Makers of moulded vehicle trim cut openings and edges in parts that bend in several directions. They need an overhead laser cutting robot cell: an arm that hangs above the work, cuts it from the top and the sides, and leaves the loading side free. Their hall roofs cannot carry a machine, and they rearrange their lines, so the cell must travel in one piece. It comes with a holder for the buyer's first part.

The buyer supplies the laser, the controller and a light-tight cabin. The laser's delivery fibre is dear and slow to replace, and should last as long as the machine. The air holds smoke and fine plastic dust. After a power cut, one person must be able to free the arm from a safe place. Plant fitters do the service with ordinary tools.

This is a premium product: lost production costs the buyer more than the machine does. The maker is a builder of special machines with the usual machining, fabrication, assembly and electrical shops. Outside suppliers offer all common casting, moulding, forming, printing, gear cutting, heat treatment and coating.

| Need | Target or limit |
|---|---|
| Volume | 30 a year |
| Load beyond the nozzle | 3 kg |
| Reach, shoulder to nozzle tip | at least 1,500 mm |
| Nozzle speed between cuts, at full reach | at least 4 m/s |
| Repeatability at the nozzle | ±0.2 mm |
| Length of the first part | 850 mm |
| Floor space, arm parked | 4,300 x 2,200 mm |
| Height, arm parked | 3,200 mm |
| Mass | 2,500 kg |
| Forklift tines | 150 x 60 mm, up to 1,000 mm between centres |
| Laser | 1 kW, 1,070 nm, fibre with QBH plug |
| Supply | 400 V three-phase, 16 A, 4 kW; cutting gas at 6 bar |

## Design

**Hanging an arm without a roof**

The arm must hang, yet the building may carry nothing. A portal would put posts on the loading side. I choose one column on a steel platform, with a head that reaches forward over the work.

Next comes the direction of axis 1. If it hangs plumb over the middle of the work, its line runs through the part, and near that line axis 1 has to spin for the smallest nozzle movement. I tilt it 55° from plumb. The shoulder then sits 2,024 mm above the floor, and the line passes about 640 mm over the top of the work. The far top corner of the holder's ribs is about 1,250 mm from the shoulder. Links of 680 and 710 mm and a nozzle 275 mm long give 1,665 mm when stretched.

**Keeping the fibre still**

A fibre led along the arm would bend and twist with every cut. I fix it to the column and end it in a collimator on the head. From there mirrors carry the beam along the joint axes. With an in-line wrist the beam must leave along axis 5 and then come back to the middle, which costs two more mirrors. I set the nozzle 180 mm beside the forearm instead, and seven mirrors are enough.

The beam is 7 mm wide and grows to 8 mm at the lens. It runs in ducts with 30 mm bores, 24 mm in forearm and wrist, and 16 mm through the last joint. Clean gas enters below the collimator, washes the mirrors and leaves above the lens. The cutting gas enters below a sealed cover glass, so it touches neither mirrors nor lens. Each mirror sits on a round holder that pulls out along its axis, with three pull and three push screws to aim it and a thermal switch in the laser's interlock.

**Drives round a beam**

The beam takes the centre of every joint, so every reducer is hollow. I estimate the masses at 21 kg for the upper arm, 22 for the elbow, 12.5 for forearm and wrist, and 6 for the head. With 3 kg at the tip and the arm level, axis 2 carries 21 × 0.34 + 22 × 0.68 + 12.5 × 1.13 + 6 × 1.48 + 3 × 1.665 = 50 kg m, or 490 N m.

A 2 kW motor gives 6.4 N m. A 37:75 spur stage and a 63:1 cycloidal reducer make 127.7:1, so at 85% efficiency the joint has about 690 N m continuously. Its brake holds 8 × 127.7 = 1,020 N m. Axis 1 gets the same drive, since the tilt leaves it only 82% of that weight moment. Axis 3 carries about 130 N m. Its 1 kW motor works through 100:1 in all, with a strain wave reducer rated at 206 N m, and its brake holds 380 N m.

In the wrist, a 60 mm motor beside a 28 mm duct would reach at least 74 mm from the axis, and the barrel has a radius of 59 mm. Axes 4 to 6 therefore have frameless motors round the beam. Even with head and load together, 9 kg at 0.33 m, axis 4 sees 29 N m against 63 N m. Axis 5 sees less. Axis 6 has 16 N m, and its load hangs close to its own line.

The spur stages run fast, so each lies in a closed room in its reducer's oil. The lip seals between the links run on hardened, ground rings.

Axes 1 to 3 end on pins that meet crushable metal sleeves. A sleeve folds before the pin gives way, and is renewed after a crash. The nozzle's ceramic holder snaps at about 140 N sideways at the tip. That is 140 × 0.275 = 39 N m at axis 5, against its 63, so it protects that drive from side blows. The last reducer gets 19 N m of tilt, which is to be checked against its maker's limit.

**Links, column and platform**

At 30 a year, die-casting tools never pay, and milling hollow links from solid wastes most of the block. Shoulder, upper arm, elbow and forearm are sand-cast with one core each, two in the elbow, and machined. The last three are A356, heat-treated before machining. Walls are 6 to 8 mm, and the floors thicken round the hubs to lead the moments into the walls. The base does not move, so its weight costs no speed: it is ductile iron, which stands the shock of the stops. The shoulder is ductile iron too, because its hub carries the whole arm; it weighs 37 kg, where A356 would give 14. It lies round axis 1, with its centre of mass about 50 mm off, so the 23 kg more add at most 23 × 0.05 = 1.2 kg m, or 10 N m at that tilt. They add 23 × 0.15² = 0.5 kg m² to the stretched arm's 50, so axis 1's stop takes about 1% more. The domed covers are printed in PA12. Wrist and head bodies, full of crossing bores, are milled from 6061.

The column is sized for stiffness. A 400 x 500 mm box of 12 mm steel has I = 5.6 × 10⁸ mm⁴. Axis 2's peak of 1,600 N m, acting 1,930 mm above the foot, moves the nozzle of the stretched arm about 0.08 mm through the column alone. A 300 mm square box of the same plate would give 0.22 mm, more than the whole allowance. I fold two halves, weld them round four diaphragms, and weld on the head. The seats of the beam entry are machined after welding, because welding would pull them out of line.

The platform is laser-cut plate on six cross beams and ten levelling mounts. Two tubes with an opening of 168 x 88 mm, 590 mm apart, take the forks, and four lugs take slings. Enclosures, cable ducts and the column's covers are folded DC01 sheet. The holder is a steel plate with slotted ribs on an aluminium stand.

**Cables, stopping and freeing the arm**

With the beam inside, the cables pass axes 1 to 4 outside, in 30 mm corrugated conduits. Axis 4 turns 270° each way; its two loops are 1,060 mm long, where the turn takes 980 mm. The fibre rises in the duct behind the column with a bend of 120 mm radius.

A safety relay opens the laser's interlock at once while the drivers brake the arm; the joint brakes close after 0.5 s. To free the arm, a key switch and six hold-to-run buttons sit 1.3 to 1.6 m above the deck, on the rear of an enclosure beside the column. The key keeps drives and laser off. The arm must be slung first, or it sinks when a brake opens. Contacts that close without power must short the motors' windings, so that it creeps down unslung; its speed is to be tested. They belong beside the drivers, in the buyer's controller. The 24 V supply alone would leave the buttons dead in a power cut, so a buffer battery of 1.2 Ah stands between the two. It gives one brake its 0.8 A for at least half an hour; the fitters try it once a year.

**Building and servicing it**

Platform and column come first, then the base with drive 1. The empty shoulder, 37 kg, hangs from a hoist while it is bolted on through its front opening, and its motor plate, gears and motor follow. The upper arm goes on through its cap opening. Elbow and forearm are joined on the bench, then wrist and head are added. Ducts and mirrors close the beam path. Last come oil, axis zeros and beam alignment. Reamed holes at the joints of axes 1 to 5 take a gauge at zero. Motor 1 comes out through a hatch in the column's head, mirrors 1 to 6 come out behind caps and covers, and mirror 7 straight from the cutting head.

**Check against the brief**

- Volume, 30 a year: met by processes without hard tooling. Cost: not costed.
- Load, 3 kg: the drives hold it at every axis, with estimated link masses; the castings' fatigue life is to be tested.
- Reach: met, 1,665 mm.
- Speed: met. 4 m/s at full reach needs 2,930 rpm, within the motor's rated speed of about 2,980.
- Repeatability: to be tested. The column's share is calculated; reducers and links add theirs.
- First part: length met, the holder is 980 mm long over its ribs. Access is to be tested: the low edges at the far corners are hard to reach with the nozzle level.
- Floor space: met, 3,880 x 1,930 mm over the lugs.
- Height: met, about 2,875 mm parked. A raised arm goes higher, so the controller must limit it under a low roof.
- Mass: met. Summed piece by piece it is about 2,065 kg. To be weighed.
- Forks: the openings and spacing are met. Platform, column, stand with fixture, and arm put the centre of mass (1,057 × 94 + 683 × 111 + 152 × 1,606 + 173 × 850) / 2,065 = 274 mm in front of the column's middle, and the tubes lie 295 mm to each side of it. At 900 mm apart the rear tube would run into the beam under the column. The column stands over the rear fork, so balance is to be tested at the first lift.
- Laser: met, the collimator takes the QBH plug and 1 kW. It needs cooling water, which comes up with the fibre.
- Supply: voltage met; 16 A, 4 kW and tightness at 6 bar to be tested in a full cutting programme. Motors 1 to 3 are rated at 2 + 2 + 1 = 5 kW together, so the controller must cap their joint power.
- Dust: sealed and purged, to be tested in service.
- Fibre: it stands still, so no joint flexes it; its life is to be tested.
- Freeing the arm after a power cut: missed. The battery opens the brakes, but until contacts in the controller short the windings, an unslung arm may fall, and someone must first go to it with a sling.
- Ordinary tools: not met yet. The lens retainer needs a pin key, and the axes a gauge. Both must come with every cell, and are still to be drawn.

Some weak spots stay open. The folding forces of the stops are only calculated, and axis 1 has little margin, so the first arm needs a crash test. Axes 4 and 6 have no hard stops. Within its ranges the arm can hit its own column, and only the buyer's controller can prevent that (point 3). In A356 the shoulder's hub fillet would see up to 58 MPa against an endurance of about 60, and if it breaks, the arm falls. In ductile iron the shoulder's own weight adds about 2% to the stress, and the fillet endures at least twice as much. These are estimates that need a fatigue test.

Three points hold up the release, and the model that follows settles none of them.

1. Work out the stress in the upper arm's hub at axis 2: it has the same fillet in A356, and axis 1's torque tilts it. If it breaks, the arm falls too. Ductile iron would add 21 kg there, for which axes 1 and 2 and their stops need new sums.
2. Settle the shorting contacts with the buyer: their rating, and how they stay open while the drivers run. Then let the first arm down with the mains off and a slack sling to catch it.
3. Ask the buyer whether his controller has safety-rated limits for the ranges of axes 4 and 6 and for the space round the column. Without them, those axes need hard stops and the ranges of the others must shrink.

design.py (build123d, millimetres) builds the pieces and their assembly, and ends with product, the parts list, where each made piece names the folder of its shop programs. Its other words: bodies: what moves as one, the first standing still; joins: how the copies of a body hold; joints: a tree, each at 0 in the pose drawn; couples: gears, screws, belts and cables; cables: drawn only; order: each copy with the way it comes from, and how far; show: about six seconds of the product at work; yearly: how many are made in a year; spec: the ratings, loads, sizes and flows of such a product; drives: what moves each axis; tools: tool points with their payload; tolerances: datums, sizes and fits that matter, by piece. Part 1 of 6:

FILE: design.py
"""Laser cutting robot with the beam led through its links, hung from the sloping head of a column on a platform."""

import math
from collections import defaultdict, namedtuple
from functools import cache
from types import SimpleNamespace as Sizes

from build123d import *


# ---------------------------------------------------------------- Axes and links
FACE_CENTRE = (-818, 0, 2262)  # middle of the head's sloping face
SLANT = 55  # axis 1 from plumb
SHOULDER_OUT = 415  # face to axis 2
UPPER_ARM = 680  # axis 2 to axis 3
FOREARM = 710  # axis 3 to axis 5
WRIST_OFFSET = 180  # axis 4 to axis 6
TIP = 275  # axis 5 to the nozzle's tip
POSE = {1: 0, 2: 132, 3: -62, 4: 0, 5: -15, 6: 0}
TRAVEL = {1: 160, 2: 140, 3: 145, 4: 270, 5: 120, 6: 270}  # to each side of the stretched arm; within these, the controller keeps the arm off column and fixture
OVERRUN = 2  # from the controller's limit to the buffer; the drivers' monitored limits brake the arm before it

# Each link has z along itself and y along axis 2; the upper arm has x along itself and z outward.
FLIP = Rot(180, 0, 0)
OUTWARD, INWARD = Rot(90, 0, 0), Rot(-90, 0, 0)  # z along -y, along +y
TO_X, FROM_X = Rot(0, 90, 0), Rot(0, -90, 0)  # z along +x, along -x
AT_BASE = Pos(FACE_CENTRE) * Rot(0, SLANT - 180, 0)
AT_SHOULDER = AT_BASE * Pos(0, 0, SHOULDER_OUT)
AT_UPPER_ARM = AT_SHOULDER * OUTWARD * Rot(0, 0, 90 + POSE[2])
AT_ELBOW = AT_SHOULDER * Rot(0, -POSE[2], 0) * Pos(0, 0, UPPER_ARM) * Rot(0, -POSE[3], 0)
AT_WRIST = AT_ELBOW * Pos(0, 0, FOREARM)
AT_HEAD = AT_WRIST * Pos(0, WRIST_OFFSET, 0) * Rot(0, -POSE[5], 0)

# ---------------------------------------------------------------- Screws and holes
# Thread: pitch, clearance hole, counterbore; ISO 4762 head diameter and key; ISO 7380 head diameter and height.
Thread = namedtuple("Thread", "pitch clear sink head key button dome")
METRIC = {
    3: Thread(0.5, 3.4, 6.5, 5.5, 2.5, 5.7, 1.65),
    4: Thread(0.7, 4.5, 8, 7, 3, 7.6, 2.2),
    5: Thread(0.8, 5.5, 10, 8.5, 4, 9.5, 2.75),
    6: Thread(1, 6.6, 11, 10, 5, 10.5, 3.3),
    8: Thread(1.25, 9, 15, 13, 6, 14, 4.4),
    10: Thread(1.5, 11, 18, 16, 8, 17.5, 5.5),
    12: Thread(1.75, 13.5, 20, 18, 10, 0, 0),
    16: Thread(2, 17.5, 26, 24, 14, 0, 0),
    20: Thread(2.5, 22, 33, 30, 17, 0, 0),
}
LEAD_IN = 0.5  # chamfer at the mouth of a seat and the end of a spigot
EDGE_BREAK, FINGER = 0.3, 24  # chamfer of cut edges; from this size on, also of the mouths of plain holes and the corners of thick plates
PLAY = 0.04  # of a spigot in its seat, off the spigot
BOND = 0.05  # of a bonded ring or tube
RUN_OUT = 3  # pitches that a blind hole is drilled deeper than its thread

# A round hole: its mouth (z points out of the piece), size, depth, how it is cut, its pitch, and whether it comes out behind.
Bore = namedtuple("Bore", "at d depth kind pitch through", defaults=(0, False))


def ring(circle, count, z=0, start=0):
    """Places spaced evenly on a bolt circle."""
    return [Rot(0, 0, start + 360 * k / count) * Pos(circle / 2, 0, z) for k in range(count)]


def spots(points, z=0):
    return [Pos(x, y, z) for x, y in points]


def corners(x, y, z=0):
    return spots([(x, y), (-x, y), (-x, -y), (x, -y)], z)


def on(frame, places):
    return [frame * place for place in places]


def lifted(places, rise):
    return [place * Pos(0, 0, rise) for place in places]


def flipped(places):
    return [place * FLIP for place in places]


def tapped(places, size, depth, through=False, pitch=None):
    return [Bore(place, size, depth, "tap", pitch or METRIC[size].pitch, through) for place in places]


def drilled(places, d, depth, through=True):
    return [Bore(place, d, depth, "drill", 0, through) for place in places]


def passing(places, size, depth):
    return drilled(places, METRIC[size].clear, depth)


def reamed(places, d, depth, through=False):
    return [Bore(place, d, depth, "ream", 0, through) for place in places]


def sunk(places, d, depth, through=False):
    """Flat-bottomed recesses that fit nothing."""
    return [Bore(place, d, depth, "sink", 0, through) for place in places]


def seat(place, d, depth, through=False):
    """An H7 bore with a lead-in."""
    return [Bore(place, d, depth, "seat", 0, through)]


def bores(holes):
    """The solids that these holes take out of a piece."""
    out = []
    for hole in holes:
        r, end = hole.d / 2, -hole.depth
        edge = [(r + LEAD_IN, 0), (r, -LEAD_IN)] if hole.kind == "seat" else [(r, 0)]
        foot = [(r, end), (0, end - 0.6 * r * (hole.kind == "ream" and not hole.through))]
        if hole.kind == "tap" and not hole.through:
            core, tip = r - hole.pitch / 2, end - RUN_OUT * hole.pitch
            foot = [(r, end), (core, end), (core, tip), (0, tip)]
        section = Face(Wire.make_polygon([(x, 0, z) for x, z in [(0, 0), *edge, *foot]]))
        out.append(hole.at * Solid.revolve(section, 360, Axis.Z))
    return out


# ---------------------------------------------------------------- Sketches
def outline(points, plane=Plane.XY, radius=0):
    """A closed polygon, with all its corners rounded if a radius is given."""
    face = Face(Wire.make_polygon([(x, y, 0) for x, y in points]))
    face = face.fillet_2d(radius, face.vertices()) if radius else face
    return plane * (face if face.normal_at().Z > 0 else -face)


def box_points(x0, x1, y0, y1):
    return [(x0, y0), (x1, y0), (x1, y1), (x0, y1)]


def half_section(points, radius=0):
    """The (radius, z) outline of a round piece, to revolve about z; a radius rounds the corners off the axis."""
    face = outline(points, Plane.XZ)
    return face.fillet_2d(radius, [corner for corner in face.vertices() if corner.X > 0]) if radius else face


def tube_points(outer, inner, z0, z1):
    return box_points(inner / 2, outer / 2, z0, z1)


def broken(points, size=LEAD_IN, within=math.inf):
    """A half section, drawn anticlockwise, with its square outside corners chamfered up to a radius."""
    out = []
    for before, here, after in zip(points[-1:] + points[:-1], points, points[1:] + points[:1]):
        into, away = Vector(*here) - Vector(*before), Vector(*after) - Vector(*here)
        if 0 < here[0] < within and into.normalized().cross(away.normalized()).Z > 0.99 and min(into.length, away.length) > 2 * size:
            out += [tuple(Vector(*here) + step.normalized() * size)[:2] for step in (-into, away)]
        else:
            out.append(here)
    return out


def disc(place, radius):
    return place * Face(Wire.make_circle(radius))


def oval(place, a, b, fullness=2.0):
    """A section between an ellipse (fullness 2) and a rounded rectangle."""
    bend = lambda v: math.copysign(abs(v) ** (2 / fullness), v) if abs(v) > 1e-9 else 0
    turns = [math.atan2(math.sin(t) * abs(math.sin(t)) ** (fullness / 2 - 1), math.cos(t) * abs(math.cos(t)) ** (fullness / 2 - 1))
             for t in (math.tau * (k + 0.5) / 24 for k in range(24))]
    points = [(a * bend(math.cos(t)), b * bend(math.sin(t)), 0) for t in turns]
    return place * Face(Wire([Edge.make_spline(points, periodic=True, parameters=list(range(25)))]))


def stadium(length, first, last, z):
    """Two circles, at x = 0 and x = length, with the tangents between them."""
    s = (first - last) / length
    c = math.sqrt(1 - s * s)
    a, b = (first * s, first * c, z), (length + last * s, last * c, z)
    under = lambda p: (p[0], -p[1], z)
    return Face(Wire([
        Edge.make_three_point_arc(a, (-first, 0, z), under(a)), Edge.make_line(under(a), under(b)),
        Edge.make_three_point_arc(under(b), (length + last, 0, z), b), Edge.make_line(b, a)]))


def stud(place, d, height, draft=0):
    """A round boss that rises from a place."""
    top = d / 2 - height * math.tan(math.radians(draft))
    return place * (Solid.make_cone(d / 2, top, height) if draft else Solid.make_cylinder(d / 2, height))


def slab(x0, x1, y0, y1, z0, z1, radius=0):
    return Solid.extrude(outline(box_points(x0, x1, y0, y1), Plane.XY.offset(z0), radius), (0, 0, z1 - z0))


# ---------------------------------------------------------------- Drives
# A drive has z toward its output, and z = 0 where the reducer's flange seats.
# Reducer: flange (od, thick, circle, count, screw), body below the seat (body, depth) and above it (crown), output (outd, outz,
# out_circle, out_count, out_screw, and a pin that clocks the link), hollow input (bore, shaft, ind, inz, in_circle, in_screw), and the lip seal round the next link's hub,
# with the nose by which its track stands out beyond the hub, and the bores of the O-rings that keep the oil from the output's screws. Its flange sits on sealant.
CYCLO = Sizes(od=196, thick=16, circle=183, count=16, screw=8, body=166, depth=44, crown=160, outd=140, outz=32, out_circle=104, out_count=12, out_screw=10, pin=8,
              bore=52, shaft=62, ind=70, inz=-52, in_circle=61, in_screw=4, hub=170, seal=200, seal_width=12, nose=3, rings=(70, 126), ratio=63)
WAVE_40 = Sizes(od=170, thick=14, circle=158, count=12, screw=6, body=140, depth=40, crown=140, outd=118, outz=30, out_circle=88, out_count=12, out_screw=6, pin=6,
                bore=46, shaft=55, ind=64, inz=-48, in_circle=55, in_screw=4, hub=145, seal=175, seal_width=13, nose=4, rings=(70, 102), ratio=80)
WAVE_25 = Sizes(od=110, thick=9, circle=102, count=12, screw=4, body=90, depth=27.5, crown=90, outd=76, outz=21, out_circle=57, out_count=12, out_screw=4, pin=4,
                bore=29, shaft=35, ind=42, inz=-33.5, in_circle=35.5, in_screw=3, hub=90, seal=115, seal_width=9, nose=0, rings=(), ratio=80)
WAVE_17 = Sizes(od=80, thick=7, circle=74, count=12, screw=3, body=64, depth=28.5, crown=64, outd=54, outz=20, out_circle=40, out_count=6, out_screw=3, pin=0,
                bore=19, shaft=24, ind=32, inz=-35.5, in_circle=25.5, in_screw=3, ratio=50)
PILOT = 3  # depth of a hub's recess over the reducer's output
RIM = 7  # a link's rim beyond the output face
GAP = 2  # between two links
HUB = 18  # a hub's wall over the output face
SEAT_RING = 20  # the ring that a reducer is screwed to
WEB = 16  # the wall that a servo motor is screwed to
HUB_WASHERS, WASHER_SEAT = {10: (20, 2), 4: (9, 1)}, 2  # hardened, captive on the screws of axes 1, 2 and 4; the depth of their machined seats in the cast floor
HUB_FILLET = 1.5  # at the root of a hub's journal
TRACK_WALL, TRACK_NOSE_WALL, TRACK_LEAD_IN = 4, 1.75, (0.55, 2)  # the hardened ring on which a lip seal runs; its lead-in, across and along
FACE_CORD, FACE_GROOVE = 3, (4, 2.3)  # an O-ring on a reducer's output; its groove: width, depth
OIL_PLUG = (8, 1, 8)  # DIN 906: thread, pitch, length
MASTER, MASTER_DEPTH, MASTER_BACK, MASTER_MOUTH = 4, 5, 4.5, 3  # a reamed hole to each side of a joint: a gauge enters both at the axis's zero

# Servo motor with brake and encoder, and its spur stage. face: of its flange, in the drive; teeth: from, to; sink: of the screws' heads in the gear.
MODULE, BACKLASH, PRESSURE_ANGLE = 1.5, 0.12, 20
BIG = Sizes(square=100, flange=12, length=145, cap=70, cap_length=35, pilot=95, circle=115, screw=8, shaft_length=45, face=-100,
            pinion=37, gear=75, teeth=(-76, -54), gear_hub=80, gear_bore=44, sink=0, reducer=CYCLO)
MID = Sizes(square=80, flange=10, length=115, cap=60, cap_length=33, pilot=70, circle=90, screw=5, shaft_length=40, face=-102,
            pinion=44, gear=55, teeth=(-81, -62), gear_hub=72, gear_bore=40, sink=5, reducer=WAVE_40)
MOTOR_SHAFT, KEY, KEY_TOP = 19, 6, 12.3  # DIN 6885 key 6 x 6
PINION_HUB, PINION_HUB_LENGTH = 36, 12
SPIGOT = 4  # of a gear or rotor shaft over the reducer's input

# Frameless cartridge. stack: from, to; heads: of the windings; brake: from, to; wall: the housing's back; code: the encoder ring, from, to.
WRIST_DRIVE = Sizes(reducer=WAVE_25, collar=110, collar_length=5, barrel=96, stator=85, gap=63, stack=(-48, -35), heads=5.5, shaft=50, shaft_bore=43,
                    brake=80, brake_z=(-74, -56), brake_circle=72, brake_screw=4, wall=-83, wall_bore=60, code=60, code_z=(-91, -85), end=-92)
NOZZLE_DRIVE = Sizes(reducer=WAVE_17, collar=84, collar_length=37, barrel=68, stator=60, gap=43, stack=(-50, -40), heads=4, shaft=33, shaft_bore=19,
                     brake=56, brake_z=(-69.5, -57.5), brake_circle=49, brake_screw=3, wall=-73.5, wall_bore=36, code=42, code_z=(-78, -74), end=-80)
AIR_GAP = 0.6
ROTOR_BEARING = (50, 65, 7)  # thin section 61810
BRAKE_KEY, BRAKE_KEY_LENGTH, BRAKE_KEY_SUNK, BRAKE_HUB = 3, 8, 1.8, 10  # DIN 6885 key 3 x 3, tight in a P9 keyway; the brake's disc floats on it

OUTPUT_Y = 162  # the outputs of axes 2 and 3, from the arm's middle plane
BASE_SEAT, ELBOW_SEAT, WRIST_SEAT, HEAD_SEAT = 100, 144, 119, 118
MOTOR_1_TURN = 45  # motor 1 lies between two of the base's bolts
DRIVE_1 = Pos(0, 0, BASE_SEAT)  # in the base
DRIVE_2 = OUTWARD * Pos(0, 0, OUTPUT_Y - CYCLO.outz)  # in the shoulder
DRIVE_3 = OUTWARD * Pos(0, 0, OUTPUT_Y - WAVE_40.outz)  # in the elbow
DRIVE_4 = Pos(0, 0, ELBOW_SEAT)  # in the elbow
DRIVE_5 = INWARD * Pos(0, 0, WRIST_SEAT)  # in the wrist
DRIVE_6 = Pos(0, 0, HEAD_SEAT)  # in the head
STAGE_1, STAGE_2, STAGE_3 = DRIVE_1 * Rot(0, 0, MOTOR_1_TURN), DRIVE_2, DRIVE_3 * Rot(0, 0, -90)  # x toward the motor

# Hard stops: a hardened pin of the moving link runs in a groove of the rim, between two buffers
# A buffer is a sleeve that folds before the pin gives way, and is renewed after a crash: of annealed stainless on axes 1 and 2, of mild steel on axis 3.
# It stops the stretched arm from full speed, with its gears and rotor, and without the brake.
# turn: of the pin in its link, clear of the upper arm's duct; middle: of the groove in its drive; buffer: its length; sleeve: outside, bore.
STOP_PLAY, STOP_BOSS, POCKET_CORNER = 1, 30, 2
BUFFER_PLAY, BUFFER_HEAD, BUFFER_FOOT = 0.5, 1, 2
STOPS = {1: Sizes(radius=111, pin=12, length=60, turn=0, middle=0, buffer=25, sleeve=(10, 7.6)),
         2: Sizes(radius=111, pin=12, length=60, turn=30, middle=120, buffer=37, sleeve=(10, 8)),
         3: Sizes(radius=94.5, pin=8, length=40, turn=210, middle=300, buffer=36, sleeve=(7, 5.2))}


def centre_distance(stage):
    return MODULE * (stage.pinion + stage.gear) / 2


def motor_place(stage):
    return Pos(centre_distance(stage), 0, stage.face)


def motor_screws(stage):
    """On the motor's seat, looking toward the motor."""
    return on(motor_place(stage) * FLIP, ring(stage.circle, 4, start=45))


def flange_screws(reducer, z=0):
    return ring(reducer.circle, reducer.count, z, start=180 / reducer.count)


def output_screws(reducer, z):
    return ring(reducer.out_circle, reducer.out_count, z)


def output_pin(reducer):
    """On the output's face, between two screws."""
    return Rot(0, 0, 180 / reducer.out_count) * Pos(reducer.out_circle / 2, 0, reducer.outz)


def pin_seat(reducer):
    return reamed([output_pin(reducer) * FLIP], reducer.pin, reducer.pin + 2)


def input_screws(reducer, z):
    return flipped(ring(reducer.in_circle, 6, z))


def rim_place(reducer):
    return Pos(0, 0, reducer.outz + RIM)


def seal_seat(reducer):
    return seat(rim_place(reducer), reducer.seal, reducer.seal_width + 1)


def reducer_seat(reducer):
    """A link's rim with the room for the reducer's flange, the seats of the lip seal and the reducer, and the ring of tapped holes."""
    return (seat(rim_place(reducer), reducer.od + 1, reducer.outz + RIM) + seal_seat(reducer) + seat(Pos(), reducer.body, SEAT_RING, True)
            + tapped(flange_screws(reducer), reducer.screw, SEAT_RING, True))


def hub_holes(reducer, duct, clear=None):
    """The pilot, the duct's seat, the screw holes and the pin's seat in the hub that sits on a reducer's output."""
    return (seat(Pos(0, 0, reducer.outz - PILOT) * FLIP, reducer.outd, PILOT) + seat(Pos(0, 0, reducer.outz) * FLIP, duct, HUB, True)
            + drilled(flipped(output_screws(reducer, reducer.outz)), clear or METRIC[reducer.out_screw].clear, HUB) + pin_seat(reducer))


def washer_seats():
    """Spot faces on the inside of a main reducer's hub."""
    return sunk(output_screws(CYCLO, CYCLO.outz + HUB + 1), HUB_WASHERS[10][0] + 0.8, WASHER_SEAT + 1)


def master_hole(reducer, turn, radius, moving=False):
    z = reducer.outz + RIM + (GAP + MASTER_BACK if moving else -MASTER_BACK)
    return reamed([Rot(0, 0, turn) * Pos(radius + MASTER_MOUTH, 0, z) * TO_X], MASTER, MASTER_DEPTH + MASTER_MOUTH)


def oil_ports(places, wall):
    return tapped(places, OIL_PLUG[0], wall, True, OIL_PLUG[1])


def journal(reducer):
    """The diameter of a hub under its seal track."""
    return reducer.hub - 2 * TRACK_WALL


def hub_spigot(reducer):
    z0, z1, r = reducer.outz - PILOT, reducer.outz + RIM + GAP, (journal(reducer) - BOND) / 2
    face = half_section([(0, z0), (r - LEAD_IN, z0), (r, z0 + LEAD_IN), (r, z1), (r + TRACK_WALL, z1), (r + TRACK_WALL, z1 + 1), (0, z1 + 1)])
    return face.fillet_2d(HUB_FILLET, [face.vertices().sort_by_distance((r, 0, z1))[0]])


def face_grooves(reducer):
    width, depth = FACE_GROOVE
    return [Solid.revolve(half_section(tube_points(bore + FACE_CORD + width, bore + FACE_CORD - width, reducer.outz - 1, reducer.outz + depth)), 360, Axis.Z) for bore in reducer.rings]


def track_profile(reducer):
    end, z1, r, bore = reducer.outz - PILOT, reducer.outz + RIM + GAP, reducer.hub / 2, journal(reducer) / 2
    z0, (across, along), clear = end - reducer.nose, TRACK_LEAD_IN, HUB_FILLET + LEAD_IN
    nose = [(r - TRACK_NOSE_WALL, end), (r - TRACK_NOSE_WALL, z0)] if reducer.nose else []
    return [(r - across, z0), (r, z0 + along), (r, z1), (bore + clear, z1), (bore, z1 - clear), (bore, end), *nose]


def seal_track(reducer):
    with BuildPart() as track:
        revolve(half_section(track_profile(reducer)), Axis.Z)
        if reducer.nose:
            fillet(track.edges().filter_by(GeomType.CIRCLE).group_by(Axis.Z)[2].sort_by(SortBy.RADIUS)[-1], LEAD_IN)
    return track.part


def make_main_seal_track():
    return seal_track(CYCLO)


def make_elbow_seal_track():
    return seal_track(WAVE_40)


def make_forearm_seal_track():
    return seal_track(WAVE_25)


def carried(frame, holes):
    """Holes that are given in a drive's or a block's frame, in the link's."""
    return [hole._replace(at=frame * hole.at) for hole in holes]


def stop_ends(axis):
    """The angles at which the pin meets the two buffers."""
    return STOPS[axis].middle - TRAVEL[axis] - OVERRUN, STOPS[axis].middle + TRAVEL[axis] + OVERRUN


def groove_size(axis):
    """Its width, and its depth."""
    return STOPS[axis].pin + STOP_PLAY


def pocket_places(axis, reducer):
    """The floors of the buffers' straight pockets, under the middle of each buffer; x points away from the pin."""
    stop = STOPS[axis]
    beyond, chord = math.degrees((stop.pin + stop.buffer) / 2 / stop.radius), stop.radius - stop.buffer ** 2 / (16 * stop.radius)
    return [Rot(0, 0, end + way * beyond) * Pos(chord, 0, reducer.outz + RIM - groove_size(axis)) * Rot(0, 0, way * 90) for end, way in zip(stop_ends(axis), (-1, 1))]


def pocket_span(axis):
    return -STOPS[axis].buffer / 2 - STOPS[axis].pin / 2, STOPS[axis].buffer / 2


def stop_groove(axis, reducer):
    (first, last), top, r, size = stop_ends(axis), reducer.outz + RIM, STOPS[axis].radius, groove_size(axis)
    arc = Solid.revolve(half_section(tube_points(2 * r + size, 2 * r - size, top - size, top + 1)), last - first, Axis.Z)
    ends = [stud(Rot(0, 0, turn) * Pos(r, 0, top - size), size, size + 1) for turn in (first, last)]
    return [Rot(0, 0, first) * arc, *ends, *(place * slab(*pocket_span(axis), -size / 2, size / 2, 0, size + 1, POCKET_CORNER) for place in pocket_places(axis, reducer))]


def buffer_places(axis, reducer):
    """z runs from a buffer's foot toward the pin."""
    return [place * Pos(STOPS[axis].buffer / 2, 0, (groove_size(axis) - BUFFER_PLAY) / 2) * FROM_X for place in pocket_places(axis, reducer)]


def buffer_profile(axis):
    length, (outer, inner), r = STOPS[axis].buffer, STOPS[axis].sleeve, (groove_size(axis) - BUFFER_PLAY) / 2
    flat, neck = groove_size(axis) / 2 - POCKET_CORNER, length - BUFFER_HEAD
    return [(0, 0), (flat, 0), (r, r - flat), (r, BUFFER_FOOT), (outer / 2, BUFFER_FOOT), (outer / 2, neck), (r, neck), (r, length), (inner / 2, length), (inner / 2, BUFFER_FOOT), (0, BUFFER_FOOT)]


def stop_buffer(axis):
    with BuildPart() as buffer:
        revolve(half_section(buffer_profile(axis)), Axis.Z)
    return buffer.part


def make_base_stop_buffer():
    return stop_buffer(1)


def make_shoulder_stop_buffer():
    return stop_buffer(2)


def make_elbow_stop_buffer():
    return stop_buffer(3)


def stop_grip(axis):
    """How deep the pin sits in its link; it ends 1 above the groove's floor."""
    return STOPS[axis].length - (GAP + groove_size(axis) - 1)


def stop_pin_place(axis, reducer):
    """On the moving link's face, looking toward the groove."""
    return Rot(0, 0, STOPS[axis].turn) * Pos(STOPS[axis].radius, 0, reducer.outz + RIM + GAP) * FLIP


def stop_seat(axis, reducer):
    return reamed([stop_pin_place(axis, reducer)], STOPS[axis].pin, stop_grip(axis))


def stop_boss(axis, reducer):
    return stud(stop_pin_place(axis, reducer) * FLIP, STOP_BOSS, stop_grip(axis) + 7)


def seal_place(reducer):
    return rim_place(reducer) * Pos(0, 0, -reducer.seal_width - 1)


# ---------------------------------------------------------------- Beam path
# The beam is collimated to 7 and grows to 8 at the lens: the gas tube's bore of 16 takes 0.3 W of 1 kW.
# A mirror's frame: the holder comes from +z; the beam runs between -z and +x.
BLOCK = 60
HOLDER, HOLDER_FLANGE, HOLDER_THICK, HOLDER_GAP, HOLDER_RECESS = 42, 58, 8, 1, 66
MIRROR, MIRROR_THICK = 38.1, 6
MIRROR_BED = (24, 0.5)  # a pocket of silicone holds the mirror on the land round it, and lets the aluminium grow
ARM_DUCT, WRIST_DUCT = (36, 30), (28, 24)  # outside, bore
DUCT_GRIP = 6.5  # of a duct in a block's port
BLOCK_SCREWS, BLOCK_THREAD = corners(23, 23), 9  # blind, since oil lies behind them
BLOCK_DOWELS, BLOCK_DOWEL = spots([(-25.5, 14), (14, -25.5)]), (4, 12)
DUCT_SEAL, DUCT_SEAL_WIDTH = 47, 7  # outside and width of the shaft seals round the ducts
OIL_SEAL_SEAT, DRAIN, TELL_TALE = 10, (72, 4, 2.5), 4  # what an oil seal weeps runs out under the mirror block by a slot (length, width, depth), and shows at a hole in the link
HOLDER_SCREWS, HOLDER_JACKS = ring(50, 3, BLOCK / 2, start=60), ring(50, 3, BLOCK / 2)  # three pull and three push: they tilt the mirror by half a degree, and lock it
BEAM_Z = OUTPUT_Y + HUB + BLOCK / 2  # the upper arm's duct, from the middle plane
BEAM_ENTRY = -262  # mirror 1, along axis 1
MIRROR_1 = Pos(0, 0, BEAM_ENTRY) * FLIP  # in the base's frame
MIRROR_2 = INWARD * Rot(0, 0, 90)  # in the shoulder
MIRROR_3 = Pos(0, 0, BEAM_Z)  # in the upper arm
MIRROR_4 = Pos(UPPER_ARM, 0, BEAM_Z) * Rot(0, 0, 180)
MIRROR_5 = INWARD * Rot(0, 0, -90)  # in the elbow
MIRROR_6 = OUTWARD * Rot(0, 0, -90)  # in the wrist
MIRROR_7 = INWARD * Rot(0, 0, -90)  # in the head


def block_threads(mirror):
    return tapped(on(mirror, lifted(BLOCK_SCREWS, -BLOCK / 2)), 4, BLOCK_THREAD)


def block_dowels(mirror):
    return reamed(on(mirror, lifted(BLOCK_DOWELS, -BLOCK / 2)), BLOCK_DOWEL[0], BLOCK_DOWEL[1] / 2)


def oil_seal_seat(mirror):
    """Under a mirror block, for the seal that keeps a spur stage's oil in."""
    return seat(mirror * Pos(0, 0, -BLOCK / 2), DUCT_SEAL, OIL_SEAL_SEAT)


def drain_slot(place):
    """Along the x of this place."""
    length, width, depth = DRAIN
    return place * Pos(-length / 2, 0) * Solid.extrude(stadium(length, width / 2, width / 2, 1), (0, 0, -depth - 1))


# ---------------------------------------------------------------- Base
CAST_FILLET, PAD_RISE = 4, 3  # inside corners; a machined pad above the cast face round it
BASE_FOOT, BASE_FOOT_HEIGHT, BASE_NECK = 310, 20, 244
BASE_TOP = BASE_SEAT + CYCLO.outz + RIM
BASE_SKIN = [(0, 0), (BASE_FOOT / 2 - 1, 0), (BASE_FOOT / 2, PAD_RISE), (BASE_FOOT / 2 - 1, BASE_FOOT_HEIGHT), (140, 62), (128, 108), (BASE_NECK / 2, BASE_TOP), (0, BASE_TOP)]
BASE_ROOM = [(0, WEB), (145, WEB), (132, 62), (127, BASE_SEAT - SEAT_RING), (0, BASE_SEAT - SEAT_RING)]
BASE_RELIEF, MOTOR_PAD = 224, 146  # under the foot
BASE_TOOLING = flipped(ring(140, 4, PAD_RISE, start=MOTOR_1_TURN)[1:])  # hold it on the mill, and are then tapped and plugged
BASE_BOLTS = ring(270, 4)
BASE_GRIP = 24
FLUTE_BREAK = (1.2, 0.8)  # a bolt's flute leaves the cone in a knife edge, which is dressed back at its tip and its sides
BASE_DOWELS = spots([(-96, 96), (96, -96)])
BASE_PLUGS = [Rot(0, 0, turn) * Pos(147.5, 0, 40) * Rot(0, 72, 0) for turn in (-50, 160)]  # fill and drain, square to the skin
BASE_SEAL = Pos(0, 0, PAD_RISE + DUCT_SEAL_WIDTH) * FLIP
BASE_SIDE_HOLES = oil_ports(BASE_PLUGS, 10) + oil_ports(BASE_TOOLING, WEB - PAD_RISE) + carried(DRIVE_1, master_hole(CYCLO, STOPS[1].middle + 180, BASE_NECK / 2))
BASE_HOLES = (
    carried(DRIVE_1, reducer_seat(CYCLO)) + sunk(lifted(BASE_BOLTS, BASE_TOP), METRIC[16].sink, BASE_TOP - BASE_GRIP)
    + passing(flipped(BASE_BOLTS), 16, BASE_GRIP) + reamed(flipped(BASE_DOWELS), 10, 14)
    + seat(STAGE_1 * motor_place(BIG) * FLIP, BIG.pilot, WEB, True) + tapped(on(STAGE_1, motor_screws(BIG)), BIG.screw, WEB + 8, True)
    + seat(FLIP, DUCT_SEAL, PAD_RISE + DUCT_SEAL_WIDTH) + sunk([BASE_SEAL], ARM_DUCT[0] + 2, WEB - PAD_RISE - DUCT_SEAL_WIDTH, True))


def base_relief(below):
    """What is cast hollow under the foot, between its rim and the motor's pad."""
    motor = Rot(0, 0, MOTOR_1_TURN) * Pos(centre_distance(BIG), 0, PAD_RISE) * FLIP
    return stud(Pos(0, 0, PAD_RISE) * FLIP, BASE_RELIEF, PAD_RISE + below, -10) - stud(motor, MOTOR_PAD, PAD_RISE + below, 10)


@cache
def base_skin():
    with BuildPart() as skin:
        revolve(half_section(BASE_SKIN), Axis.Z)
        add(base_relief(0), mode=Mode.SUBTRACT)
    return skin.part


@cache
def base_room():
    with BuildPart() as room:
        revolve(half_section(BASE_ROOM, CAST_FILLET), Axis.Z)
        add([stud(place, 42, BASE_SEAT) for place in BASE_BOLTS], mode=Mode.SUBTRACT)  # bosses behind the bolts' flutes
        add([stud(place, 26, WEB + 8) for place in BASE_DOWELS], mode=Mode.SUBTRACT)
    return room.part


def flute_break():
    """An oval countersink round the lower lip of a flute, square to the cone; z runs along the bolt."""
    (r0, z0), (r1, z1) = BASE_SKIN[3:5]
    lean, r, (tip, sides) = math.atan2(r0 - r1, z1 - z0), METRIC[16].sink / 2, FLUTE_BREAK
    mouth = Pos(0, 0, z0 + (r0 - BASE_BOLTS[0].position.X) / math.tan(lean)) * Rot(0, 90 - math.degrees(lean), 0)
    sink = Solid.make_loft([mouth * Pos(0, 0, rise) * Wire([Edge.make_ellipse(r / math.sin(lean) + tip + rise / 2, r + sides + rise)]) for rise in (-2, 1)])
    return sink & stud(Pos(), 4 * r, z1)


def make_base():
    with BuildPart() as base:
        add(base_skin())
        add(base_room(), mode=Mode.SUBTRACT)
        add(bores(BASE_HOLES + BASE_SIDE_HOLES), mode=Mode.SUBTRACT)
        add([place * flute_break() for place in BASE_BOLTS], mode=Mode.SUBTRACT)
        for cut in stop_groove(1, CYCLO):
            add(DRIVE_1 * cut, mode=Mode.SUBTRACT)
    return base.part


# ---------------------------------------------------------------- Shoulder
# A ball round axis 2, as circles along y (y, centre x, radius), on a neck round axis 1 (z, half width, y from, y to).
SHOULDER_RIM, SHOULDER_SIDE, SHOULDER_LIP = -(OUTPUT_Y + RIM), 80, 12
SHOULDER_BALL = [(SHOULDER_RIM, 0, 122), (-130, 1, 134), (-80, 4, 147), (-25, 9, 154), (30, 12, 152), (SHOULDER_SIDE, 14, 142)]
SHOULDER_BALL_ROOM = [(-110, 2, 131), (-70, 5, 141), (-25, 9, 146), (25, 12, 144), (SHOULDER_SIDE - SHOULDER_LIP, 14, 136)]  # walls of 8
NECK_FOOT = BASE_TOP + GAP - SHOULDER_OUT
SHOULDER_NECK = [(NECK_FOOT, 122, -122, 122), (-235, 130, -123, 117), (-195, 143, -121, 98), (-155, 148, -119, 77), (-110, 144, -116, 66), (-60, 130, -110, 58)]
SHOULDER_NECK_ROOM = [(NECK_FOOT + 8, 115, -114, 113), (-235, 122, -115, 108), (-195, 135, -113, 89), (-155, 140, -110, 69), (-110, 135, -106, 59), (-50, 118, -98, 46)]
# The floor thickens from the hub's screws to the neck's wall, which it joins as a bowl: radius and height over the hub's wall
SHOULDER_BOWL, BOWL_FILLET = [(0, 0), (68, 0), (82, 16), (104, 24), (150, 110), (200, 110), (200, 450), (0, 450)], 12
SHOULDER_MOUTH = (14, 256)  # the side opening: centre x, diameter
SHOULDER_COVER_PLACE, SHOULDER_COVER_CIRCLE = Pos(SHOULDER_MOUTH[0], SHOULDER_SIDE, 0) * INWARD, 270
SHOULDER_COVER_SCREWS = on(SHOULDER_COVER_PLACE, ring(SHOULDER_COVER_CIRCLE, 6, start=30))
CAP, CAP_BORE, CAP_CIRCLE, CAP_WALL = 150, 126, 138, 12  # the round caps over the output screws
SHOULDER_FRONT = 150
CAP_SCREWS = ring(CAP_CIRCLE, 4, start=45)
FROM_DRIVE_1 = Pos(0, 0, BASE_SEAT - SHOULDER_OUT)
PLATE_SEAT = Pos(0, -BLOCK / 2 - WEB, 0) * INWARD  # the motor plate's underside
PLATE_SCREWS = spots([(84, 60), (84, -60), (-80, 60), (-80, -60)])
PLATE_DOWELS = spots([(102, 60), (102, -60)])
POST, POST_HEIGHT, POST_PADS = 26, 52, ((PLATE_SCREWS, 22), (PLATE_DOWELS, 16))
POST_ROOT, POST_ROOT_DEPTH = 92, 70  # outside the reducer's screws a post runs on into the seat's ring, which feeds it as it freezes
SHOULDER_PAD = Pos(166, 12, -12) * TO_X  # under the black box
SHOULDER_PAD_SIZE = (114, 104)
SHOULDER_BOX_SCREWS = spots([(36, 32), (-36, -32)])
SHOULDER_CLEAR = 12.5  # the cutter of the washers' seats goes in through the screws' holes
SHOULDER_TELL_TALE = drilled([Pos(SHOULDER_BALL[3][1], SHOULDER_BALL[3][0]) * Rot(0, -SLANT, 0) * Pos(0, 0, SHOULDER_BALL[3][2] + 1)], TELL_TALE, 11)  # at the lowest point
SHOULDER_SPOTS = carried(FROM_DRIVE_1, washer_seats())
SHOULDER_MASTERS = (carried(FROM_DRIVE_1, master_hole(CYCLO, STOPS[1].turn + 180, SHOULDER_NECK[0][1], True))
                    + carried(DRIVE_2, master_hole(CYCLO, STOPS[2].middle + 180, SHOULDER_BALL[0][2])))
SHOULDER_HOLES = (
    carried(DRIVE_2, reducer_seat(CYCLO)) + carried(FROM_DRIVE_1, hub_holes(CYCLO, ARM_DUCT[0] + BOND, SHOULDER_CLEAR) + stop_seat(1, CYCLO))
    + seat(Pos(0, 0, SHOULDER_FRONT), CAP_BORE, 45, True) + tapped(lifted(CAP_SCREWS, SHOULDER_FRONT), 5, 10)
    + seat(SHOULDER_COVER_PLACE, SHOULDER_MOUTH[1], SHOULDER_LIP + 1, True) + tapped(SHOULDER_COVER_SCREWS, 5, 10)
    + tapped(on(PLATE_SEAT, PLATE_SCREWS), 8, 18) + reamed(on(PLATE_SEAT, PLATE_DOWELS), 8, 14)
    + tapped(on(SHOULDER_PAD, SHOULDER_BOX_SCREWS), 5, 10) + drilled([SHOULDER_PAD], 40, 30))


def ball_sections(rows, across="x"):
    shift = (lambda y, c: Pos(c, y, 0)) if across == "x" else (lambda y, c: Pos(0, y, c))
    return [disc(shift(y, centre) * INWARD, radius) for y, centre, radius in rows]


def neck_sections(rows):
    return [oval(Pos(0, (y0 + y1) / 2, z), half, (y1 - y0) / 2) for z, half, y0, y1 in rows]


@cache
def shoulder_skin():
    with BuildPart() as skin:
        loft(ball_sections(SHOULDER_BALL))
        loft(neck_sections(SHOULDER_NECK))
        add(stud(Pos(0, 0, SHOULDER_FRONT - 60), CAP, 60))
        add(stud(Pos(0, 0, SHOULDER_FRONT), CAP + 2, 10), mode=Mode.SUBTRACT)
        length, width = SHOULDER_PAD_SIZE
        extrude(SHOULDER_PAD * outline(box_points(-length / 2, length / 2, -width / 2, width / 2), radius=12), -36, taper=-3)
    return skin.part


@cache
def shoulder_room():
    with BuildPart() as room:
        loft(ball_sections(SHOULDER_BALL_ROOM))
        loft(neck_sections(SHOULDER_NECK_ROOM))
        add(FROM_DRIVE_1 * Pos(0, 0, CYCLO.outz + HUB) * Solid.revolve(half_section(SHOULDER_BOWL, BOWL_FILLET), 360, Axis.Z), mode=Mode.INTERSECT)
        add(stud(Pos(0, 0, SHOULDER_FRONT - 2 * CAP_WALL), CAP - 4, 30), mode=Mode.SUBTRACT)
        add(FROM_DRIVE_1 * stop_boss(1, CYCLO), mode=Mode.SUBTRACT)
        for place in PLATE_SCREWS:  # posts of the motor plate, tied to the wall
            x, y = place.position.X, place.position.Y
            for start, depth in ((abs(x) - POST / 2, POST_HEIGHT), (POST_ROOT, POST_ROOT_DEPTH)):
                add(PLATE_SEAT * slab(*sorted((math.copysign(start, x), math.copysign(170, x))), y - POST / 2, y + POST / 2, -depth, -PAD_RISE, 10), mode=Mode.SUBTRACT)
        add([stud(PLATE_SEAT * place * FLIP, d, 2 * PAD_RISE) for places, d in POST_PADS for place in places], mode=Mode.SUBTRACT)
    return room.part


def make_shoulder():
    with BuildPart() as shoulder:
        add(shoulder_skin())
        add(FROM_DRIVE_1 * Solid.revolve(hub_spigot(CYCLO), 360, Axis.Z))
        add(shoulder_room(), mode=Mode.SUBTRACT)
        add(bores(SHOULDER_HOLES + SHOULDER_MASTERS + SHOULDER_SPOTS + SHOULDER_TELL_TALE), mode=Mode.SUBTRACT)
        add([FROM_DRIVE_1 * groove for groove in face_grooves(CYCLO)], mode=Mode.SUBTRACT)
        for cut in stop_groove(2, CYCLO):
            add(DRIVE_2 * cut, mode=Mode.SUBTRACT)
    return shoulder.part


# ---------------------------------------------------------------- Upper arm
# Outlines stacked outward: z, radius at the shoulder, radius at the elbow.
ARM_WALL = 7
ARM_FACE, ARM_FLOOR, ARM_CAP = OUTPUT_Y + RIM + GAP, OUTPUT_Y + HUB, 264
ARM_SKIN = [(ARM_FACE, 122, 102), (195, 120, 100), (218, 112, 94), (238, 97, 82), (251, 78, 66), (258, 52, 44)]
ARM_ROOM = [(ARM_FACE + ARM_WALL, 114, 94), (196, 112, 92), (216, 105, 87), (233, 92, 77), (245, 74, 62), (251, 50, 42)]
ARM_RIBS, ARM_RIB, ARM_RIB_WINDOW = (230, 450), 6, (120, 186, 240)
# The floor is thick round both hubs, to lead their moments into the walls (x, z)
ARM_SOLES = ([(-130, 190), (130, 190), (290, ARM_FACE + ARM_WALL)], [(UPPER_ARM - 190, ARM_FACE + ARM_WALL), (UPPER_ARM - 100, 185), (UPPER_ARM + 110, 185)])
ELBOW_CAP, ELBOW_CAP_BORE, ELBOW_CAP_CIRCLE, ELBOW_CAP_HEIGHT = 138, 104, 120, 40
ELBOW_CAP_SCREWS = ring(ELBOW_CAP_CIRCLE, 4, start=45)
LUG_DRAFT = 1.5
ARM_LUGS = [Pos(x, y, 218) * Rot(LUG_DRAFT, 0, 0) * INWARD for x, y in ((170, 120), (500, 110))]  # the conduit clamps' seats
ARM_LUG = 32
ARM_PADS = [(Pos(0, 0, ARM_FLOOR), CAP_BORE - 2), (Pos(UPPER_ARM, 0, ARM_FLOOR), ELBOW_CAP_BORE - 2)]  # under the screws and the mirror blocks
FROM_DRIVE_2 = Pos(0, 0, OUTPUT_Y - CYCLO.outz)
FROM_DRIVE_3 = Pos(UPPER_ARM, 0, OUTPUT_Y - WAVE_40.outz)
ARM_PORT, ARM_PORT_BORE = Pos(-122, 0, BEAM_Z) * FROM_X, 38  # the duct goes in here
ARM_GLAND = Pos(320, 70, ARM_FACE) * FLIP  # the lead of the two mirrors' thermal switches
ARM_BLANK = Pos(65, -100, 234) * Rot(49, 0, 0)  # a flush screw closes the core's vent
ARM_SPOTS = carried(FROM_DRIVE_2, washer_seats())
UPPER_ARM_HOLES = (
    carried(FROM_DRIVE_2, hub_holes(CYCLO, ARM_DUCT[0] + BOND) + stop_seat(2, CYCLO)) + carried(FROM_DRIVE_3, hub_holes(WAVE_40, ARM_DUCT[0] + BOND) + stop_seat(3, WAVE_40))
    + block_threads(MIRROR_3) + block_threads(MIRROR_4) + [hole for pad, _ in ARM_PADS for hole in seat(pad, ARM_DUCT[0] + BOND, HUB, True)]
    + seat(Pos(0, 0, ARM_CAP), CAP_BORE, 36, True) + tapped(lifted(CAP_SCREWS, ARM_CAP), 5, 10)
    + seat(Pos(UPPER_ARM, 0, ARM_CAP), ELBOW_CAP_BORE, 36, True) + tapped(on(Pos(UPPER_ARM, 0, ARM_CAP), ELBOW_CAP_SCREWS), 5, 10)
    + tapped(ARM_LUGS, 8, 15) + drilled([ARM_PORT * Pos(0, 0, 1)], ARM_PORT_BORE, 32) + tapped([ARM_GLAND], 10, ARM_WALL, True, 1) + tapped([ARM_BLANK], 8, ARM_WALL + 3, True)
    + carried(FROM_DRIVE_2, master_hole(CYCLO, STOPS[2].turn + 180, ARM_SKIN[0][1], True)) + carried(FROM_DRIVE_3, master_hole(WAVE_40, STOPS[3].turn + 180, ARM_SKIN[0][2], True)))


@cache
def upper_arm_skin():
    with BuildPart() as skin:
        loft([stadium(UPPER_ARM, first, last, z) for z, first, last in ARM_SKIN])
        add(stud(Pos(0, 0, ARM_CAP), CAP, 50, -8).mirror(Plane.XY.offset(ARM_CAP)))
        add(stud(Pos(UPPER_ARM, 0, ARM_CAP), ELBOW_CAP, 50, -12).mirror(Plane.XY.offset(ARM_CAP)))
        for lug, half, top in [*((lug, ARM_LUG / 2, 14) for lug in ARM_LUGS), (ARM_PORT, ARM_PORT_BORE / 2 + 6, 23)]:
            (x, y, z), way = lug.position, lug.z_axis.direction
            foot = Plane((x, y, ARM_FACE), (way.X, way.Y, 0), (0, 0, 1))
            lean = (z - ARM_FACE) * math.tan(math.radians(LUG_DRAFT))
            extrude(outline(box_points(-36, lean, -half, half), foot, 3), z + top - ARM_FACE, taper=LUG_DRAFT)
    return skin.part


@cache
def upper_arm_room():
    with BuildPart() as room:
        loft([stadium(UPPER_ARM, first, last, z) for z, first, last in ARM_ROOM])
        add([stud(Pos(0, 0, ARM_CAP - 20), CAP - 2, 20), stud(Pos(UPPER_ARM, 0, ARM_CAP - 20), ELBOW_CAP - 4, 20)], mode=Mode.SUBTRACT)
        for top, (pad, d) in zip(ARM_SOLES, ARM_PADS):
            sole = outline([(top[0][0], ARM_FACE), *top, (top[-1][0], ARM_FACE)], Plane.XZ.offset(130))
            add(Solid.extrude(sole, (0, 260, 0)) - stud(pad, d + 3, 12, -30), mode=Mode.SUBTRACT)
        add([FROM_DRIVE_2 * stop_boss(2, CYCLO), FROM_DRIVE_3 * stop_boss(3, WAVE_40)], mode=Mode.SUBTRACT)
        width, low, high = ARM_RIB_WINDOW
        for x in ARM_RIBS:
            rib = slab(x - ARM_RIB / 2, x + ARM_RIB / 2, -130, 130, ARM_FACE, ARM_CAP)
            add(rib - Solid.extrude(outline(box_points(-width / 2, width / 2, low, high), Plane.YZ.offset(x - ARM_RIB), 20), (2 * ARM_RIB, 0, 0)), mode=Mode.SUBTRACT)
    return room.part


def make_upper_arm():
    with BuildPart() as arm:
        add(upper_arm_skin())
        add([frame * Solid.revolve(hub_spigot(reducer), 360, Axis.Z) for frame, reducer in ((FROM_DRIVE_2, CYCLO), (FROM_DRIVE_3, WAVE_40))])
        add(upper_arm_room(), mode=Mode.SUBTRACT)
        add(bores(UPPER_ARM_HOLES + ARM_SPOTS), mode=Mode.SUBTRACT)
        add([frame * groove for frame, reducer in ((FROM_DRIVE_2, CYCLO), (FROM_DRIVE_3, WAVE_40)) for groove in face_grooves(reducer)], mode=Mode.SUBTRACT)
    return arm.part


# ---------------------------------------------------------------- Elbow
# A barrel round axis 3, as circles along y (y, centre z, radius), with a snout round axis 4.
ELBOW_SIDE, ELBOW_LIP = 82, 12
ELBOW_BARREL = [(SHOULDER_RIM, 0, 102), (-130, -5, 103), (-85, -20, 104), (-30, -32, 101), (30, -39, 97), (ELBOW_SIDE, -42, 94)]
ELBOW_WEB = (-BLOCK / 2 - WEB, -BLOCK / 2 - 3)  # the motor and the mirror block sit on pads above it
ELBOW_GEAR_ROOM = [(-112, -11, 96), (-80, -21, 97), (ELBOW_WEB[0], -29, 95)]
ELBOW_MOTOR_ROOM = [(ELBOW_WEB[1], -31, 94), (20, -38, 91), (ELBOW_SIDE - ELBOW_LIP, -41, 88)]
ELBOW_PARTITION = (47, 55)  # between the gears' oil and the snout: from z, to z; the gear room follows the snout's wall above it
ELBOW_FEED = (-50, -16)  # a strip of the web, as thick as the pads, feeds them from the wall as they freeze: from z, to z
ELBOW_MOUTH = (-42, 164)  # the side opening: centre z, diameter
ELBOW_END = ELBOW_SEAT + WAVE_25.outz + RIM
SNOUT = 150
SNOUT_SKIN = [(0, 0), (SNOUT / 2 - 5, 0), (SNOUT / 2, 50), (SNOUT / 2, ELBOW_END), (0, ELBOW_END)]
SNOUT_SEAT = ELBOW_SEAT - WRIST_DRIVE.collar_length
SNOUT_ROOM = [(0, 34), (52, 34), (68, 58), (68, SNOUT_SEAT - SEAT_RING - 6), (63, SNOUT_SEAT - SEAT_RING), (0, SNOUT_SEAT - SEAT_RING)]
ELBOW_COVER_PLACE = Pos(0, ELBOW_SIDE, ELBOW_MOUTH[0]) * INWARD * Rot(0, 0, 90)
ELBOW_COVER_CIRCLE = 176
ELBOW_COVER_SCREWS = on(ELBOW_COVER_PLACE, ring(ELBOW_COVER_CIRCLE, 4, start=45))
ELBOW_OUTLET = Pos(106, 0, 10) * TO_X  # the conduit to the forearm
ELBOW_POST = Pos(106, 50, -20) * TO_X  # carries the conduit sleeve
ELBOW_INLET = Pos(-106, 20, -40) * FROM_X  # the conduit from the upper arm
ELBOW_PLUGS = [Pos(0, -85, -20) * turn * Pos(0, 0, 104) for turn in (TO_X, FROM_X)]  # fill and drain
ELBOW_DRAIN, ELBOW_TELL_TALE = Pos(0, -BLOCK / 2) * INWARD, Pos(SNOUT / 2, 0, SNOUT_SEAT - SEAT_RING - 9) * TO_X
ELBOW_TOOLING = on(MIRROR_5, ring(22, 3, -BLOCK / 2))  # hold it on the mill, and go when the duct's hole is cut

ELBOW_JIG_HOLES = (block_dowels(MIRROR_5) + drilled([ELBOW_TELL_TALE], TELL_TALE, 8) + carried(DRIVE_3, master_hole(WAVE_40, STOPS[3].middle + 180, ELBOW_BARREL[0][2]))
                   + carried(DRIVE_4, master_hole(WAVE_25, 180, SNOUT / 2)))
ELBOW_HOLES = (
    carried(DRIVE_3, reducer_seat(WAVE_40)) + seat(DRIVE_4 * rim_place(WAVE_25), WAVE_25.od + 1, ELBOW_END - SNOUT_SEAT) + carried(DRIVE_4, seal_seat(WAVE_25))
    + seat(Pos(0, 0, SNOUT_SEAT), WRIST_DRIVE.barrel, SEAT_RING, True) + tapped(flange_screws(WAVE_25, SNOUT_SEAT), WAVE_25.screw, 10)
    + seat(ELBOW_COVER_PLACE, ELBOW_MOUTH[1], ELBOW_LIP, True) + tapped(ELBOW_COVER_SCREWS, 5, 10)
    + seat(STAGE_3 * motor_place(MID) * FLIP, MID.pilot, WEB, True) + tapped(on(STAGE_3, motor_screws(MID)), MID.screw, WEB, True)
    + sunk([MIRROR_5 * Pos(0, 0, -BLOCK / 2)], ARM_DUCT[0] + 2, WEB, True) + oil_seal_seat(MIRROR_5) + block_threads(MIRROR_5) + oil_ports(ELBOW_PLUGS, 8)
    + tapped([ELBOW_OUTLET, ELBOW_INLET], 32, 36, True, 1.5) + tapped([ELBOW_POST], 8, 24, True))


@cache
def elbow_skin():
    with BuildPart() as skin:
        loft(ball_sections(ELBOW_BARREL, "z"))
        revolve(half_section(SNOUT_SKIN), Axis.Z)
        add([stud(ELBOW_OUTLET * FLIP, 48, 45, -4), stud(ELBOW_INLET * FLIP, 48, 30, -4), stud(ELBOW_POST * FLIP, 26, 24, -4)])
    return skin.part


def elbow_pads(rise=0):
    half = MID.square / 2 + 2
    return [STAGE_3 * motor_place(MID) * slab(-half, half, -half, half, -rise, WEB / 2, 12), MIRROR_5 * slab(-33, 31, -31, 31, -BLOCK / 2 - WEB / 2, rise - BLOCK / 2, 3)]


def elbow_feed(reach, rise=0):
    return slab(0, reach, ELBOW_WEB[1] - 1, rise - BLOCK / 2, *ELBOW_FEED)


@cache
def elbow_rooms():
    low, high = ELBOW_PARTITION
    with BuildPart() as gears:
        loft(ball_sections(ELBOW_GEAR_ROOM, "z"))
        revolve(half_section(box_points(0, SNOUT / 2, low, ELBOW_END), 2 * CAST_FILLET), Axis.Z, mode=Mode.SUBTRACT)
    with BuildPart() as motor:
        loft(ball_sections(ELBOW_MOTOR_ROOM, "z"))
        add(Solid.revolve(half_section(SNOUT_ROOM), 360, Axis.Z) - slab(-90, 90, -90, ELBOW_WEB[1], 0, high))
        add([*elbow_pads(), elbow_feed(ELBOW_BARREL[0][2])], mode=Mode.SUBTRACT)
    return [gears.part, motor.part]


def make_elbow():
    with BuildPart() as elbow:
        add(elbow_skin())
        for room in elbow_rooms():
            add(room, mode=Mode.SUBTRACT)
        add(bores(ELBOW_HOLES + ELBOW_JIG_HOLES), mode=Mode.SUBTRACT)
        add(drain_slot(ELBOW_DRAIN), mode=Mode.SUBTRACT)
        for cut in stop_groove(3, WAVE_40):
            add(DRIVE_3 * cut, mode=Mode.SUBTRACT)
    return elbow.part


# ---------------------------------------------------------------- Forearm, in the elbow's frame
# Sections: z, half width in x and in y, fullness.
FOREARM_WALL = 6
WRIST_TOP = 68  # from axis 5 to the forearm's end
FOREARM_ROOT, FOREARM_END, FOREARM_LIP = ELBOW_END + GAP, FOREARM - WRIST_TOP, 18
FOREARM_SKIN = [(FOREARM_ROOT, 75, 75, 2), (260, 72, 72, 2), (390, 69, 68, 2.1), (470, 65, 63, 2.3), (540, 67, 66, 2.6), (FOREARM_END, 62, 59, 3.2)]
FOREARM_ROOM = [(z, a - FOREARM_WALL, b - FOREARM_WALL, n) for z, a, b, n in [(FOREARM_ROOT + 9, 75, 75, 2), *FOREARM_SKIN[1:-1], (FOREARM_END - FOREARM_LIP, 63, 60, 3.1)]]
# The floor thickens from the hub's screws to the wall, which it joins as a bowl: radius and height over the hub's wall
FOREARM_BOWL = [(0, 0), (39, 0), (48, 10), (62, 14), (80, 50), (80, FOREARM), (0, FOREARM)]
FOREARM_MOUTH = 80
DUCT_BUSH, FOREARM_SPOT = 46, 70  # the cutter of the screws' seat goes in through the hub's bore, which a bush then closes round the duct
FOREARM_SPOTS = carried(DRIVE_4, sunk([Pos(0, 0, WAVE_25.outz + HUB + 1)], FOREARM_SPOT, WASHER_SEAT + 1))
BUSH_PROFILE = broken(tube_points(DUCT_BUSH - BOND, WRIST_DUCT[0] + BOND, 0, HUB - WASHER_SEAT))
FOREARM_GLAND = Pos(-68, 0, 585) * FROM_X  # the head's signal lead
WRIST_SCREWS = spots([(46, 10), (-46, 10), (41, -24), (-41, -24)])
FOREARM_BOSS = Pos(74, 0, 370) * TO_X
FOREARM_INLETS = on(FOREARM_BOSS, spots([(0, -24), (0, 24)]))
FOREARM_HOLES = (
    carried(DRIVE_4, hub_holes(WAVE_25, DUCT_BUSH)) + seat(Pos(0, 0, FOREARM_END), FOREARM_MOUTH, FOREARM_LIP, True)
    + tapped(lifted(WRIST_SCREWS, FOREARM_END), 6, 12) + tapped(FOREARM_INLETS, 32, 26, True, 1.5) + tapped([FOREARM_GLAND], 10, 10, True, 1)
    + carried(DRIVE_4, master_hole(WAVE_25, 180, SNOUT / 2, True)))


def forearm_sections(rows, count=21):
    """Sections at even steps, on smooth curves through the rows."""
    rates = [[(v - u) / (b[0] - a[0]) for u, v in zip(a, b)] for a, b in zip(rows, rows[1:])]
    slopes = [rates[0], *([2 * p * q / (p + q) if p * q > 0 else 0 for p, q in zip(a, b)] for a, b in zip(rates, rates[1:])), rates[-1]]
    out = []
    for step in range(count):
        z = rows[0][0] + (rows[-1][0] - rows[0][0]) * step / (count - 1)
        k = max(i for i in range(len(rows) - 1) if rows[i][0] <= z)
        h = rows[k + 1][0] - rows[k][0]
        t = (z - rows[k][0]) / h
        _, a, b, fullness = [(1 - t) ** 2 * ((1 + 2 * t) * u + t * h * p) + t * t * ((3 - 2 * t) * v + (t - 1) * h * q)
                             for u, v, p, q in zip(rows[k], rows[k + 1], slopes[k], slopes[k + 1])]
        out.append(oval(Pos(0, 0, z), a, b, fullness))
    return out


@cache
def forearm_skin():
    with BuildPart() as skin:
        loft(forearm_sections(FOREARM_SKIN))
        with BuildSketch(Plane(FOREARM_BOSS)):
            SlotOverall(94, 46, rotation=90)
        extrude(amount=-30, taper=-3)
        add(stud(FOREARM_GLAND * FLIP, 20, 7, -4))
    return skin.part


@cache
def forearm_room():
    with BuildPart() as room:
        loft(forearm_sections(FOREARM_ROOM))
        add(DRIVE_4 * Pos(0, 0, WAVE_25.outz + HUB) * Solid.revolve(half_section(FOREARM_BOWL, CAST_FILLET), 360, Axis.Z), mode=Mode.INTERSECT)
    return room.part


def make_forearm():
    with BuildPart() as forearm:
        add(forearm_skin())
        add(DRIVE_4 * Solid.revolve(hub_spigot(WAVE_25), 360, Axis.Z))
        add(forearm_room(), mode=Mode.SUBTRACT)
        add(bores(FOREARM_HOLES + FOREARM_SPOTS), mode=Mode.SUBTRACT)
        chamfer(forearm.faces().sort_by(Axis.Z)[-1].outer_wire().edges(), EDGE_BREAK)
    return forearm.part


def make_duct_bush():
    with BuildPart() as bush:
        revolve(half_section(BUSH_PROFILE), Axis.Z)
    return bush.part
